Makers of vermouth and other still aperitif wines want a one-litre swing-top bottle that customers keep and refill at home. It is opened a glass at a time over several weeks, so it must close tightly by hand, again and again. No part may come loose and get lost, and no tool may be needed. The stopper must move wholly out of the way for pouring and filling. Bottles are stored upright or lying down, in kitchens, cellars and refrigerators, and are washed by hand. Buyers in a shop must be able to see that a bottle has not been opened.

It is a middle-priced product: it may cost more than a plain capped bottle, but it is still packaging, and every piece and every operation counts.

The maker is a packaging firm with its own toolroom, presses, moulding of plastics and rubber, wire and sheet forming, printing and assembly lines. It buys from glassworks, potteries, cork and cap suppliers, label printers and platers.

| Need | Target or limit |
| --- | --- |
| Yearly volume | 500,000 |
| Contents | 1,000 mL, with at least 30 mL left free |
| Height, closed | 370 mm at most (shelf) |
| Width, closed | 100 mm at most (refrigerator door) |
| Mass, empty | 850 g at most |
| Inside pressure, from warmth or a fermenting refill | 2 bar without breaking or leaking |
| Filling tube that must enter the mouth | 14 mm diameter |
| Hand force to open or close | 20 to 40 N |
| Hand force at first opening | 60 N at most |
| Leakage lying on its side | None |
| Life | 300 openings |
| Washing | 60 °C; the seal can be cleaned all round |
| Contact with wine | Food-safe materials that keep air out |

The designer's answer:

**What the closure has to withstand**

Three cases set the sizes: pressure under the stopper, the peak pull while closing, and the thumb on the lever. On a seal of 11 mm radius, 2 bar inside lifts with 0.2 MPa × 380 mm² = 76 N, so the closure should hold well over 100 N when shut. I allow 60 N from the hand at the lever.

**1. One litre in a bottle that a hand can grip**

At the 100 mm width limit the bottle would be shorter, but hard to hold in one hand. At the 370 mm height limit it would be about 80 mm wide and easier to tip. I choose an 87 mm body and 316 mm of glass. The inside holds 906 mL in the body, 137 in the shoulder and 23 in the neck, less 22 for the pushed-up base: about 1,040 mL.

The bottle is clear glass, bought from a glassworks at 710 g. Walls are 3.6 mm, so 2 bar gives 0.2 × 39.9 / 3.6 = 2.2 MPa in the body. The base is pushed up 10 mm so that the bottle stands on a ring, and the heel is knurled . The 18 mm bore leaves 2 mm all round the filling tube.

**2. Hinging the closure on glass**

A wire band round the neck could carry the pivots, but it adds a piece and an operation to each bottle. Two blind sockets in the collar do the same job. They are 3 mm wide and 3 mm deep in a 30.6 mm collar, which leaves 3.3 mm of glass to the bore. Flared mouths lead the wire in. I ask for a punched swing-stopper finish of the GME 12.10 kind; its sizes must be agreed with the glassworks before moulds are cut.

**3. A lever that stays shut without a latch**

A latch would be another piece. Instead the lever is a crank that passes dead centre and stops against the neck, and the squeezed gasket keeps it there. The crank is 20 mm long and the bail 48.4 mm between hinge axes. The lever rests 15° past centre, which gives back 0.4 mm of squeeze. At 25° it would give back 1.1 mm, all there is at dead centre.

Raised by 93°, the lever lets the stopper's hinge rise 11.3 mm. The stopper reaches 6.2 mm into the mouth, so 5.1 mm remains for swinging it out. A 15 mm crank would leave only 2.8 mm.

**4. Squeeze, clamp force and thumb force**

The 3 mm gasket flange is squeezed 0.7 mm, or 23%. I estimate 130 to 165 N when shut and up to 240 N at dead centre, to be tested. When shut, the bail's pull passes 28.8 × sin 6.1° = 3.1 mm from the pivot and the bow is 22.3 mm from it. The thumb therefore needs 130 to 165 × 3.1 / 22.3 = 18 to 23 N, or 20 to 30 N with friction.

**5. Two bent wires**

Lever and bail are each one length of 2.4 mm stainless spring steel 301, which does not rust when wet and springs into place without pins or rivets. At 240 N each side of the bail pulls 120 N, about 9 mm outside the edge of the stopper. The bridge sees 120 × 9 / 1.36 mm³ = about 800 MPa. In 2.0 mm wire that becomes about 1,400 MPa, too near the strength of hard-drawn wire. At the tightest sizes 2.4 mm wire too would see about 800 × 47 / 30 = 1,250 MPa, so bails must be matched to bottles. Wire of 3 mm would need wider sockets in the collar.

The lever runs from tip to arm, coiled eye and bow, then back as a mirror image. The bow's 17 mm radius is larger than the neck's, so only its middle touches and its sides stand off for the thumbs. The bail's legs splay to 52.4 mm overall to pass outside the lever. Its hook ends turn up 38°, so the slack bail stays hooked.

Both are bent on a CNC wire former. This asks for inside radii of at least 0.75 wire diameters, eyes wound with a pitch, and an allowance for springback.

**6. A stopper that threads on to a finished bail**

Porcelain would do, but it shrinks in firing, and the whole squeeze is only 0.7 mm. I mould the stopper in white polypropylene. Its cross hole is a rounded triangle, 11.6 mm wide at the top, so the bent bail passes through. The flanks fall at 40°, well over the bail's 6° lean plus about 17° of friction, so the wire slides to its seat. Two pockets thin the head. Two forked slides form the hole and the groove for the gasket.

**7. A seal that comes off for washing**

Silicone lets too much oxygen through. The gasket is food-grade natural rubber of 50 Shore A, compression moulded with the parting at its rim. It stretches 44% over the stopper's button. Bore and cuff grip the stopper, so wine does not creep into the pockets.

**8. Showing that it is unopened**

A shrink sleeve would hide the closure and need a heat tunnel. A bought paper seal, 15 mm wide with a 27 mm round end, runs from collar to shoulder over the bow. Lifting the bow would tear plain paper where it likes, at an estimated 25 N. With up to 47 N for the tightest closure that makes 72 N, over the limit of 60 N. So six slits of 1.5 mm cross the strip between bow and collar. They leave 6 of its 15 mm, which tear at about 25 × 6 / 15 = 10 N, to be tested.

**Making, at 500,000 a year**

- Bottle: blown and annealed by the glassworks; bought.
- Lever and bail: wire former, then deburred tips.
- Stopper: injection mould with two slides.
- Gasket: two-plate compression mould, then trimmed and washed.
- Paper seal: die-cut and perforated, bought on the roll.

**Assembly**

1. Spread the lever and let its tips spring into the sockets.
2. Thread the stopper along the bail to the bridge.
3. Stretch the gasket over the button.
4. With the lever raised, spring the bail's hooks into the eyes.
5. Rinse and fill with the stopper hanging aside.
6. Seat the stopper and press the lever past centre.
7. Stick the seal over the bow; check fill and leakage.

**Check against the brief**

- Volume of 500,000: not shown; cycle times and the line's rate must be worked out.
- Contents: met if the glassworks holds the volume to 10 mL; about 40 mL stays free, of 30 asked.
- Height: met, 330 mm of 370. Width: met, 87 mm of 100.
- Mass: met, 730 g of 850.
- Pressure: missed at the loose end, else to be tested. Nominal closures press with more than the 76 N of lift, but the loosest keep only about 130 × 13 / 23 = 73 N and leak below 2 bar. Holding the thumb force to at least 20 N cures this, at 165 × 20 / 30 = 110 N, if the rubber keeps 76 / 110 = 69% of its force over weeks shut, to be tested.
- Filling tube: met, 18 mm bore for 14 mm.
- Stopper aside, no tool: met; raised 11.3 mm by hand, it clears its 6.2 mm in the mouth and hangs beside the neck.
- No lost parts: held by spring and stretch alone, to be tested over the 300 openings.
- Seen unopened: lifting the bow tears the seal; peeling and resticking must be tried.
- Hand force of 20 to 40 N: missed. It is 20 to 30 N at nominal sizes, but I estimate 11 to 47 N at the ends of the tolerances. Before release, an operation must be added that gauges each bottle from sockets to lip and gives it a bail of matching length, in steps to be worked out. The wires' own errors remain, so the thumb force must then be tested with the longest and shortest of each step. The model still shows a single bail length.
- First opening: not shown. By estimate, with 10 N for the perforation it takes 30 to 40 N nominally and up to 47 + 10 = 57 N, too near the 60 N limit. Bails matched to 40 N would make it 50 N. The perforation must survive packing and tear at 60 − 47 = 13 N at most, to be tested.
- Leakage, 300 openings and 60 °C washing: to be tested. Cleaning round the seal: met, since it pulls off.
- Food-safe, airtight materials: chosen for it; to be tested.
- Cost: not costed; to be priced, with the gauging, before release.

**Trade-offs and open points**

- Glass and wire tolerances of about 0.55 mm either way act on a 0.7 mm squeeze. The wires give and take up part of this, so I estimate that the squeeze runs from 13 to 36% until bails are matched to bottles.
- Play in hole and eyes takes up about 6 mm of the lift, so the hand raises the stopper the last part.
- At the ends of the tolerances a bail tip may brush the neck; tip length and neck tolerance must be settled first.
- The bail is 50.8 mm high, so shorter stock closures do not fit as spares.
- About 5.5 mm of polypropylene remains beside the cross hole and may sink; the moulder must then pack it longer.

design.py (build123d, millimetres) builds the pieces and their assembly, and ends with product, the parts list, where each made piece names the folder of its shop programs. Its other words: bodies: what moves as one, the first standing still; joins: how the copies of a body hold; joints: a tree, each at 0 in the pose drawn; after: joints that move first; holds_by: the pair that keeps a setting, or hand, or load; flexible: thin and springy; stops: copies that meet at the end of a range; order: each copy with the way it comes from, and how far; show: about six seconds of the product at work; slack: loose by nature, but captive; along: threaded on before the wire is fixed; prop: only held or worked on; flexes: a piece that bends as the hinge; in_place: wound, tied or threaded where it sits; yearly: how many are made in a year; spec: the ratings, loads, sizes and flows of such a product.

FILE: design.py
from math import asin, atan2, cos, degrees, hypot, radians, sin, tan

from build123d import *


# The pieces are drawn upright: Z runs from base to mouth, X along the pivots, and the bow lies toward -Y.
ROLL = 35

HEIGHT = 316
BODY_R = 43.5
HEEL_R = 5
SHOULDER_Z = 190
SHOULDER_SLOPE = 25
SHOULDER_R = 45
THROAT_Z = 247
THROAT_R = 175
NECK_R = 12.8
NECK_Z = 281
COLLAR_R = 15.3
COLLAR_Z = 285.5
BELLY_Z = 298  # the collar tapers from here to the lip
BELLY_R = 100
LIP_R = 13.7
SEAM_R = 0.25
NECK_SEAM_Z = 280
LIP_SEAM_Z = 313
KNURLS = 120
KNURL_W = 1
KNURL_DEPTH = 0.4
SOCKET_Z = 292.5
SOCKET_D = 3
SOCKET_FLARE = 0.6
SOCKET_DEPTH = 3
BORE_R = 9
MOUTH_EDGE_R = 1.2
WALL = 3.6
BASE = 8
PUSH_UP = 10
PUSH_UP_R = 35
BUBBLE = 7  # depth of the headspace as the bottle lies

# Stopper
HEAD_H = 10.8
HEAD_FOOT_R = 11.4
HEAD_TOP_R = 12.8
HEAD_EDGE_R = 3
CROWN = 0.6
CROWN_R = 100
SEAT_Z = 3  # the bail's bridge above the head's underside
HOLE_W = 11.6
HOLE_SLOPE = 40  # of the cross hole's flanks
DRAFT = 0.75
BOSS_R = 6.4
BOSS_H = 1.2
STEM_R = 4.7
STEM_H = 5.5
BUTTON_R = 6.2
BUTTON_H = 3
BUTTON_RIM = 1
NOSE_R = 4
CORE_R = 2.8
CORE_TOP = -0.2
POCKET_R = 9  # inside the ring that presses on the lip
POCKET_Y = 6.8
POCKET_H = 8.8

# Gasket, food-grade red rubber of 50 Shore A, drawn free: the lip and the stopper press into it
GASKET_R = 12.8
CUFF_R = 11.9
CUFF_H = 1
FLANGE = 3
RIM = 1
SQUEEZE = 0.7
STRETCH = 0.4
PLUG_R = 9.4

# Both wires
WIRE_STEEL = "stainless spring steel 301"
WIRE = 2.4
PLAY = 0.1

# Lever
CRANK = 20  # from the sockets to the bail's hooks
PAST_CENTRE = 15  # where the bow lies on the neck
OPEN = 93  # from there until the bow meets the collar
ELBOW_X = 19
ELBOW_R = 4
EYE_R = 3.5
EYE_X = 21.7  # where the arm enters the eye
EYE_STEP = 0.4  # each quarter of the eye lies so much further in, to pass the arm
BOW_R = 17  # wider than the neck: only its middle touches, and its sides stand off for the thumbs

# Bail, drawn as it sits under tension
BRIDGE_X = 17.6
CORNER_R = 3
KNEE_X = 25.3
KNEE_Z = 11
KNEE_R = 25
CURL_X = 24
CURL_R = 4.5
HOOK_X = 18.2
TIP_X = 16.3
TIP_RISE = 1.5  # the tips turn up behind the eyes, and keep the slack bail hooked

# Neck strip, of self-adhesive label paper that tears when the bow is lifted
STRIP_TURN = 15  # from the middle of the bow to the front of the bottle
STRIP_T = 0.1
ADHESIVE = 0.02
STRIP_W = 15
STRIP_TOP = 312.5
SEAL_D = 27
SEAL_Z = 225.5  # the middle of the round end
SPAN_Z = 252  # it leaves the glass here
SPAN_END = 289  # and meets it again on the collar
SPAN_R = 40
TEAR_Z = 282  # perforated here, between bow and collar
SLITS = 6
SLIT_L = 1.5
SLIT_W = 0.3

THROAT_X = BODY_R - (THROAT_Z - SHOULDER_Z) * tan(radians(SHOULDER_SLOPE))
NECK_SLOPE = atan2(THROAT_X - NECK_R, NECK_Z - THROAT_Z)
HEAD_Z = HEIGHT + FLANGE - SQUEEZE
BRIDGE_Z = HEAD_Z + SEAT_Z
LOBE_Y = (HOLE_W - WIRE) / 2 - PLAY  # the cross hole's upper corners
LOBE_Z = SEAT_Z + PLAY + LOBE_Y * tan(radians(HOLE_SLOPE))
SEAL_FOOT = SEAL_Z - SEAL_D / 2 * cos(radians(SHOULDER_SLOPE))
HOOK_Y = CRANK * sin(radians(PAST_CENTRE))
HOOK_Z = SOCKET_Z - CRANK * cos(radians(PAST_CENTRE))
BAIL_L = hypot(HOOK_Y, BRIDGE_Z - HOOK_Z)
BAIL_LEAN = degrees(asin(HOOK_Y / BAIL_L))
NEST = EYE_R - WIRE - PLAY  # the pull draws the hook into the corner between arm and bow
EYE_Y, EYE_Z = HOOK_Y + NEST, HOOK_Z - NEST
BOW_Z = EYE_Z + EYE_R
BOW_Y = NECK_R + (NECK_Z - BOW_Z) * tan(NECK_SLOPE) + WIRE / 2 / cos(NECK_SLOPE)  # the bow touches the neck
GLASS = [
    (0, PUSH_UP, 0),
    (PUSH_UP_R / 2, PUSH_UP, 30),
    (PUSH_UP_R, 0, HEEL_R),
    (BODY_R, 0, HEEL_R),
    (BODY_R, SHOULDER_Z, SHOULDER_R),
    (THROAT_X, THROAT_Z, THROAT_R),
    (NECK_R, NECK_Z, 1.5),
    (COLLAR_R, COLLAR_Z, 8),
    (COLLAR_R, BELLY_Z, BELLY_R),
    (LIP_R, HEIGHT, 2),
    (0, HEIGHT, 0),
]


def profile(corners):
    """Half the section of a round body, from its corners (r, z, edge radius)."""
    with BuildSketch() as half:
        Polygon([c[:2] for c in corners], align=None)
        for r, z, radius in corners:
            if radius:
                fillet(half.vertices().sort_by_distance((r, z))[0], radius)
    return half.sketch


def turned(corners):
    with BuildPart() as body:
        with BuildSketch(Plane.XZ):
            add(profile(corners))
        revolve(axis=Axis.Z)
    return body.part


def mirrored(half):
    """The corners (x, y, z, bend radius) of a symmetric wire, from those of its right half."""
    return half + [(-x, y, z, r) for x, y, z, r in reversed(half) if x]


def collar_r(z):
    return LIP_R + (COLLAR_R - LIP_R) * (HEIGHT - z) / (HEIGHT - BELLY_Z)


def room(top):
    """The inside of the bottle, up to that height."""
    drop = WALL * tan(radians(SHOULDER_SLOPE / 2))
    return turned([
        (0, BASE + PUSH_UP, 0),
        (PUSH_UP_R / 2, BASE + PUSH_UP, 30),
        (PUSH_UP_R, BASE, 4),
        (BODY_R - WALL, BASE, 3),
        (BODY_R - WALL, SHOULDER_Z - drop, SHOULDER_R - WALL),
        (THROAT_X - WALL, THROAT_Z - drop, THROAT_R),
        (BORE_R, NECK_Z, 10),
        (BORE_R, top, 0),
        (0, top, 0),
    ])


def make_bottle():
    with BuildPart() as bottle:
        add(turned(GLASS))
        add(room(HEIGHT), mode=Mode.SUBTRACT)
        fillet(bottle.edges().group_by(Axis.Z)[-1].sort_by(SortBy.LENGTH)[0], MOUTH_EDGE_R)
        # Mould seams under the collar and under the lip
        neck_r = NECK_R + (NECK_Z - NECK_SEAM_Z) * tan(NECK_SLOPE)
        for r, z in ((neck_r, NECK_SEAM_Z), (collar_r(LIP_SEAM_Z), LIP_SEAM_Z)):
            with Locations((0, 0, z)):
                Torus(r - SEAM_R / 4, SEAM_R)
        # Two blind sockets with flared mouths: the lever's tips bear on their upper side
        with Locations((0, 0, SOCKET_Z + (WIRE + PLAY - SOCKET_D) / 2)), PolarLocations(COLLAR_R, 2), Locations(Rot(0, 90, 0)):
            CounterSinkHole(SOCKET_D / 2, SOCKET_D / 2 + SOCKET_FLARE, SOCKET_DEPTH)
        # Knurled heel
        on_heel = Pos(0, 0, HEEL_R) * Rot(0, 135, 0) * Pos(0, 0, HEEL_R)
        with PolarLocations(BODY_R - HEEL_R, KNURLS), Locations(on_heel):
            Box(HEEL_R, KNURL_W, 2 * KNURL_DEPTH, mode=Mode.SUBTRACT)
    return bottle.part


def make_vermouth():
    with BuildPart() as vermouth:
        add(room(HEIGHT - STEM_H - BUTTON_H))
        split(bisect_by=Plane.XZ.rotated((0, 0, ROLL)).offset(BODY_R - WALL - BUBBLE), keep=Keep.BOTTOM)
    return vermouth.part


def make_stopper():
    slope = tan(radians(DRAFT))
    with BuildPart() as stopper:
        # Head, boss, hollow stem, and a button with a tapered nose
        add(turned([
            (0, HEAD_H + CROWN, 0),
            (0, CORE_TOP, 0),
            (CORE_R - (STEM_H + BUTTON_H) * slope, CORE_TOP, 1),
            (CORE_R, -STEM_H - BUTTON_H, 0.5),
            (NOSE_R, -STEM_H - BUTTON_H, 0.8),
            (BUTTON_R, -STEM_H - BUTTON_RIM, 0.8),
            (BUTTON_R, -STEM_H, 0.5),
            (STEM_R, -STEM_H, 0.6),
            (STEM_R, -BOSS_H - BOSS_R + STEM_R, 1),
            (BOSS_R, -BOSS_H, 0.6),
            (BOSS_R, 0, 0.4),
            (HEAD_FOOT_R, 0, 0.4),
            (HEAD_TOP_R, HEAD_H, HEAD_EDGE_R),
            (HEAD_TOP_R / 3, HEAD_H + CROWN, CROWN_R),
        ]))
        # Cross hole, a rounded triangle: the ready-bent bail is threaded through its wide top, and slides down its flanks to the seat
        for x in (-HEAD_TOP_R, 0, HEAD_TOP_R):
            with BuildSketch(Plane.YZ.offset(x)):
                Polygon((0, SEAT_Z + PLAY), (LOBE_Y, LOBE_Z), (-LOBE_Y, LOBE_Z), align=None)
                offset(amount=WIRE / 2 + PLAY + abs(x) * slope)
        loft(ruled=True, mode=Mode.SUBTRACT)
        # Two pockets keep the head from sinking; the gasket shuts them off on both sides
        for z in (0, POCKET_H):
            with BuildSketch(Plane.XY.offset(z)) as segment:
                Circle(POCKET_R - z * slope)
                split(bisect_by=Plane.ZX.offset(POCKET_Y + z * slope))
                fillet(segment.vertices().group_by(Axis.Y)[0], 0.6)
        pocket = loft(mode=Mode.PRIVATE)
        pocket = pocket.fillet(0.5, pocket.edges().group_by(Axis.Z)[-1])
        with PolarLocations(0, 2):
            add(pocket, mode=Mode.SUBTRACT)
    return stopper.part


def make_gasket():
    """A flange that seals on the lip, over a cone that leads it into the mouth. Its bore is stretched on boss and stem
    and its cuff on the head's foot, so that nothing creeps behind it while the bottle is open."""
    return turned([
        (HEAD_FOOT_R - STRETCH, CUFF_H, 0.3),
        (HEAD_FOOT_R - STRETCH, 0, 0.3),
        (BOSS_R - STRETCH, 0, 0.5),
        (BOSS_R - STRETCH, -BOSS_H, 0.6),
        (STEM_R - STRETCH, -BOSS_H - BOSS_R + STEM_R, 1),
        (STEM_R - STRETCH, -STEM_H, 0.6),
        (BUTTON_R, -STEM_H, 0.5),
        (PLUG_R, -FLANGE, 0.5),
        (GASKET_R, -FLANGE, 0.4),
        (GASKET_R, RIM - FLANGE, 0.5),
        (CUFF_R, CUFF_H, 0.3),
    ])


def bent_wire(corners):
    with BuildPart() as wire:
        with BuildLine() as path:
            FilletPolyline([c[:3] for c in corners], radius=[c[3] for c in corners[1:-1]])
        with BuildSketch(Plane(path.wire() @ 0, z_dir=path.wire() % 0)):
            Circle(WIRE / 2)
        sweep(path=path.wire())
    return wire.part


def lever_corners():
    """Tip, elbow, the three quarters of the eye, and the bow; the origin is on the sockets' axis."""
    low, high = EYE_Z - EYE_R - SOCKET_Z, BOW_Z - SOCKET_Z
    back, inner, coil_r = EYE_Y + EYE_R, EYE_X - 2 * EYE_STEP, EYE_R - PLAY
    arm_lean = atan2(EYE_Y, SOCKET_Z - EYE_Z) - asin(EYE_R / hypot(EYE_Y, SOCKET_Z - EYE_Z))
    bow_centre = BOW_R - BOW_Y
    leg_lean = atan2(inner, back - bow_centre) - asin(BOW_R / hypot(inner, back - bow_centre))
    return mirrored([
        (COLLAR_R - SOCKET_DEPTH + PLAY, 0, 0, 0),
        (ELBOW_X, 0, 0, ELBOW_R),
        (EYE_X, -low * tan(arm_lean), low, coil_r),
        (EYE_X - EYE_STEP, back, low, coil_r),
        (inner, back, high, coil_r),
        (0, bow_centre - BOW_R / sin(leg_lean), high, BOW_R),
    ])


def make_lever():
    return bent_wire(lever_corners())


def bail_corners():
    """Tip, hook, curl, knee and bridge; the origin is on the hooks' axis."""
    return mirrored([
        (TIP_X, 0, TIP_RISE, 0),
        (HOOK_X, 0, 0, CURL_R),
        (CURL_X, 0, 0, CURL_R),
        (KNEE_X, 0, KNEE_Z, KNEE_R),
        (BRIDGE_X, 0, BAIL_L, CORNER_R),
    ])


def make_bail():
    return bent_wire(bail_corners())


def glass_r(z):
    return (profile(GLASS) & Edge.make_line((0, z), (BODY_R, z))).edge().length


def chord(arc, r):
    return 2 * r * sin(arc / r / 2)


def under_strip():
    """The section of the glass, with the strip's span from the throat over the bow to the collar."""
    edge = radians(STRIP_TURN) + STRIP_W / 2 / BOW_Y
    over_bow = BOW_Y + (BOW_R - BOW_Y) * (1 - cos(edge)) + WIRE / 2
    start = (glass_r(SPAN_Z), SPAN_Z)
    with BuildSketch() as under:
        add(profile(GLASS))
        add(profile([(0, SPAN_Z, 0), (*start, 0), (over_bow, BOW_Z, SPAN_R), (COLLAR_R, SPAN_END, 0), (0, SPAN_END, 0)]))
        fillet(under.vertices().sort_by_distance(start)[0], SPAN_R)
    return under.sketch


def make_neck_strip():
    """Wiped down on to shoulder and collar, and taut over the bow between them."""
    under, lean = under_strip(), cos(radians(SHOULDER_SLOPE))
    with BuildPart() as strip:
        with BuildSketch(Plane.XZ):
            offset(under, ADHESIVE + STRIP_T)
            offset(under, ADHESIVE, mode=Mode.SUBTRACT)
            with Locations((0, STRIP_TOP)):
                Rectangle(BODY_R, STRIP_TOP - SEAL_Z + SEAL_D, align=(Align.MIN, Align.MAX), mode=Mode.INTERSECT)
        revolve(axis=Axis.Z)
        with BuildSketch(Plane.XZ), Locations((0, SEAL_Z)):
            Ellipse(chord(SEAL_D, glass_r(SEAL_Z) / lean) / 2, SEAL_D / 2 * lean)
            width = chord(STRIP_W, COLLAR_R)
            Rectangle(width, HEIGHT, align=(Align.CENTER, Align.MIN))
            # Perforation: the ties between the slits tear when the bow is lifted
            with Locations((0, TEAR_Z - SEAL_Z)), GridLocations(width / SLITS, 0, SLITS, 1):
                Rectangle(SLIT_L * width / STRIP_W, SLIT_W, mode=Mode.SUBTRACT)
        extrude(amount=BODY_R, mode=Mode.INTERSECT)
    return strip.part


LYING = Pos(HEIGHT / 2, 0, BODY_R) * Rot(ROLL, 0, 0) * Rot(0, -90, 0) * Rot(0, 0, 90)
STUCK = LYING * Rot(0, 0, -STRIP_TURN)


def spot(x, y, z):
    """A point of the upright bottle, as it lies."""
    return (LYING * Pos(x, y, z)).position


def raised(turn):
    """The three hinges when the lever is raised so far and the mouth keeps the stopper square."""
    swing = BAIL_LEAN + degrees(asin(CRANK * sin(radians(turn - PAST_CENTRE)) / BAIL_L))
    return {"lever": turn, "bail": swing - turn, "stopper": -swing}


PIVOT, FRONT, UP = (spot(*way) - spot(0, 0, 0) for way in ((-1, 0, 0), (0, -1, 0), (0, 0, 1)))
TORN = 150  # the strip, folded back out of the way
ASIDE = -110  # the bail on the lever, with the stopper clear of the mouth
HANGING = -230  # and with the stopper beside the neck
STROKE = [OPEN * k / 4 for k in range(5)]

if __name__ == "__main__":
    assembly = Compound(children=[
        LYING * make_bottle(),  # Bottle-1
        LYING * make_vermouth(),  # Vermouth-1
        LYING * Pos(0, 0, SOCKET_Z) * make_lever(),  # Lever-1
        LYING * Pos(0, HOOK_Y, HOOK_Z) * Rot(BAIL_LEAN, 0, 0) * make_bail(),  # Bail-1
        LYING * Pos(0, 0, HEAD_Z) * make_stopper(),  # Stopper-1
        LYING * Pos(0, 0, HEAD_Z) * make_gasket(),  # Gasket-1
        STUCK * make_neck_strip(),  # Neck strip-1
    ])

product = {
    "name": "Swing-top bottle, 1 litre",
    "yearly": 500000,
    "pieces": {
        "Bottle": {"bought": "glass bottle 1 litre, punched swing-stopper finish", "material": "glass", "finish": "clear", "grams": 710},
        "Vermouth": {"bought": "vermouth, 1 litre", "material": "liquid", "finish": "#380508 plastic", "grams": 1000, "prop": True},
        "Lever": {"folder": "lever", "material": WIRE_STEEL, "finish": "stainless steel", "flexible": True},
        "Bail": {"folder": "bail", "material": WIRE_STEEL, "finish": "stainless steel", "flexible": True},
        "Stopper": {"folder": "stopper", "material": "PP", "finish": "white plastic"},
        "Gasket": {"folder": "gasket", "material": "rubber NR", "finish": "#d2443f rubber"},
        # Die-cut by a label printer; it is drawn as the labeller wipes it on
        "Neck strip": {"bought": "self-adhesive lollipop seal 27 x 102, gloss paper, perforated across, permanent adhesive, on the roll", "material": "paper",
                       "finish": "#74b5b0 paint", "grams": 0.2, "flexible": True},
    },
    "bodies": {
        "bottle": ["Bottle-1", "Vermouth-1"],
        "strip": ["Neck strip-1"],
        "lever": ["Lever-1"],
        "bail": ["Bail-1"],
        "stopper": ["Stopper-1", "Gasket-1"],
    },
    # The gasket has no barb: it is stretched over the button and grips the stem behind it
    "joins": [["Gasket-1", "Stopper-1", "snap"], ["Neck strip-1", "Bottle-1", "glue"]],
    "joints": [
        {"name": "tear", "type": "hinge", "on": "bottle", "moves": "strip", "at": (STUCK * Pos(0, -glass_r(SEAL_FOOT), SEAL_FOOT)).position,
         "axis": Plane(STUCK).x_dir, "range": [0, TORN], "flexes": "Neck strip-1"},
        # Shut, the squeezed gasket holds the lever past centre, against the neck. From there the three hinges move together,
        # guided by the mouth (see raised); "after" gives the pose in which each of them swings by itself
        {"name": "lever", "type": "hinge", "on": "bottle", "moves": "lever", "at": spot(0, 0, SOCKET_Z), "axis": PIVOT,
         "range": [0, OPEN], "after": {"tear": TORN, "bail": ASIDE}, "holds_by": ["Gasket-1", "Bottle-1"]},
        # These two hinges hang loose once the lever is raised, and are drawn tight while it is shut
        {"name": "bail", "type": "hinge", "on": "lever", "moves": "bail", "at": spot(0, HOOK_Y, HOOK_Z), "axis": PIVOT,
         "slack": True, "after": {"lever": OPEN}},
        {"name": "stopper", "type": "hinge", "on": "bail", "moves": "stopper", "at": spot(0, 0, BRIDGE_Z), "axis": PIVOT,
         "slack": True, "after": {"lever": OPEN, "bail": ASIDE}},
    ],
    "stops": [{"joint": "lever", "at": at, "between": ["Lever-1", "Bottle-1"]} for at in (0, OPEN)],
    "order": [
        {"put": ["Bottle-1"]},
        {"put": ["Lever-1"], "from": FRONT, "travel": 40},  # its tips are spread and spring into the sockets
        {"group": "closure", "steps": [
            {"put": ["Bail-1"]},
            {"put": ["Stopper-1"], "along": "Bail-1"},
            {"put": ["Gasket-1"], "from": -UP, "travel": 12},
        ]},
        # The hooks are sprung into the eyes one by one with the lever raised
        {"put": ["@closure"], "from": UP, "travel": 60},
        # Rinsed and filled while the stopper hangs aside, and then shut
        {"put": ["Vermouth-1"], "in_place": "poured"},
        {"put": ["Neck strip-1"], "from": -Plane(STUCK).y_dir, "travel": 40},
    ],
    "show": [
        {"move": {"tear": TORN}, "seconds": 0.8},
        *[{"move": raised(turn), "seconds": 0.3, "steady": True} for turn in STROKE[1:]],
        {"move": {"bail": HANGING}, "seconds": 1.4},
        {"move": raised(OPEN), "seconds": 1.4},
        *[{"move": raised(turn), "seconds": 0.3, "steady": True} for turn in STROKE[-2::-1]],
    ],
    "spec": {
        "size": [330, 87, 87],
        "grams": 730,
        "loads": [{"joint": "lever", "newtons": 60}, {"in": "Bottle-1", "bar": 2}],
        "flows": [{"of": "wine", "in": [0, 0, 2 * BODY_R - WALL - BUBBLE / 2], "out": spot(0, (BOSS_R + BORE_R) / 2, HEIGHT - PLAY), "bore": 16,
                   "open": {"tear": TORN, "lever": OPEN, "bail": HANGING}, "shut": {"lever": 0}}],
    },
}
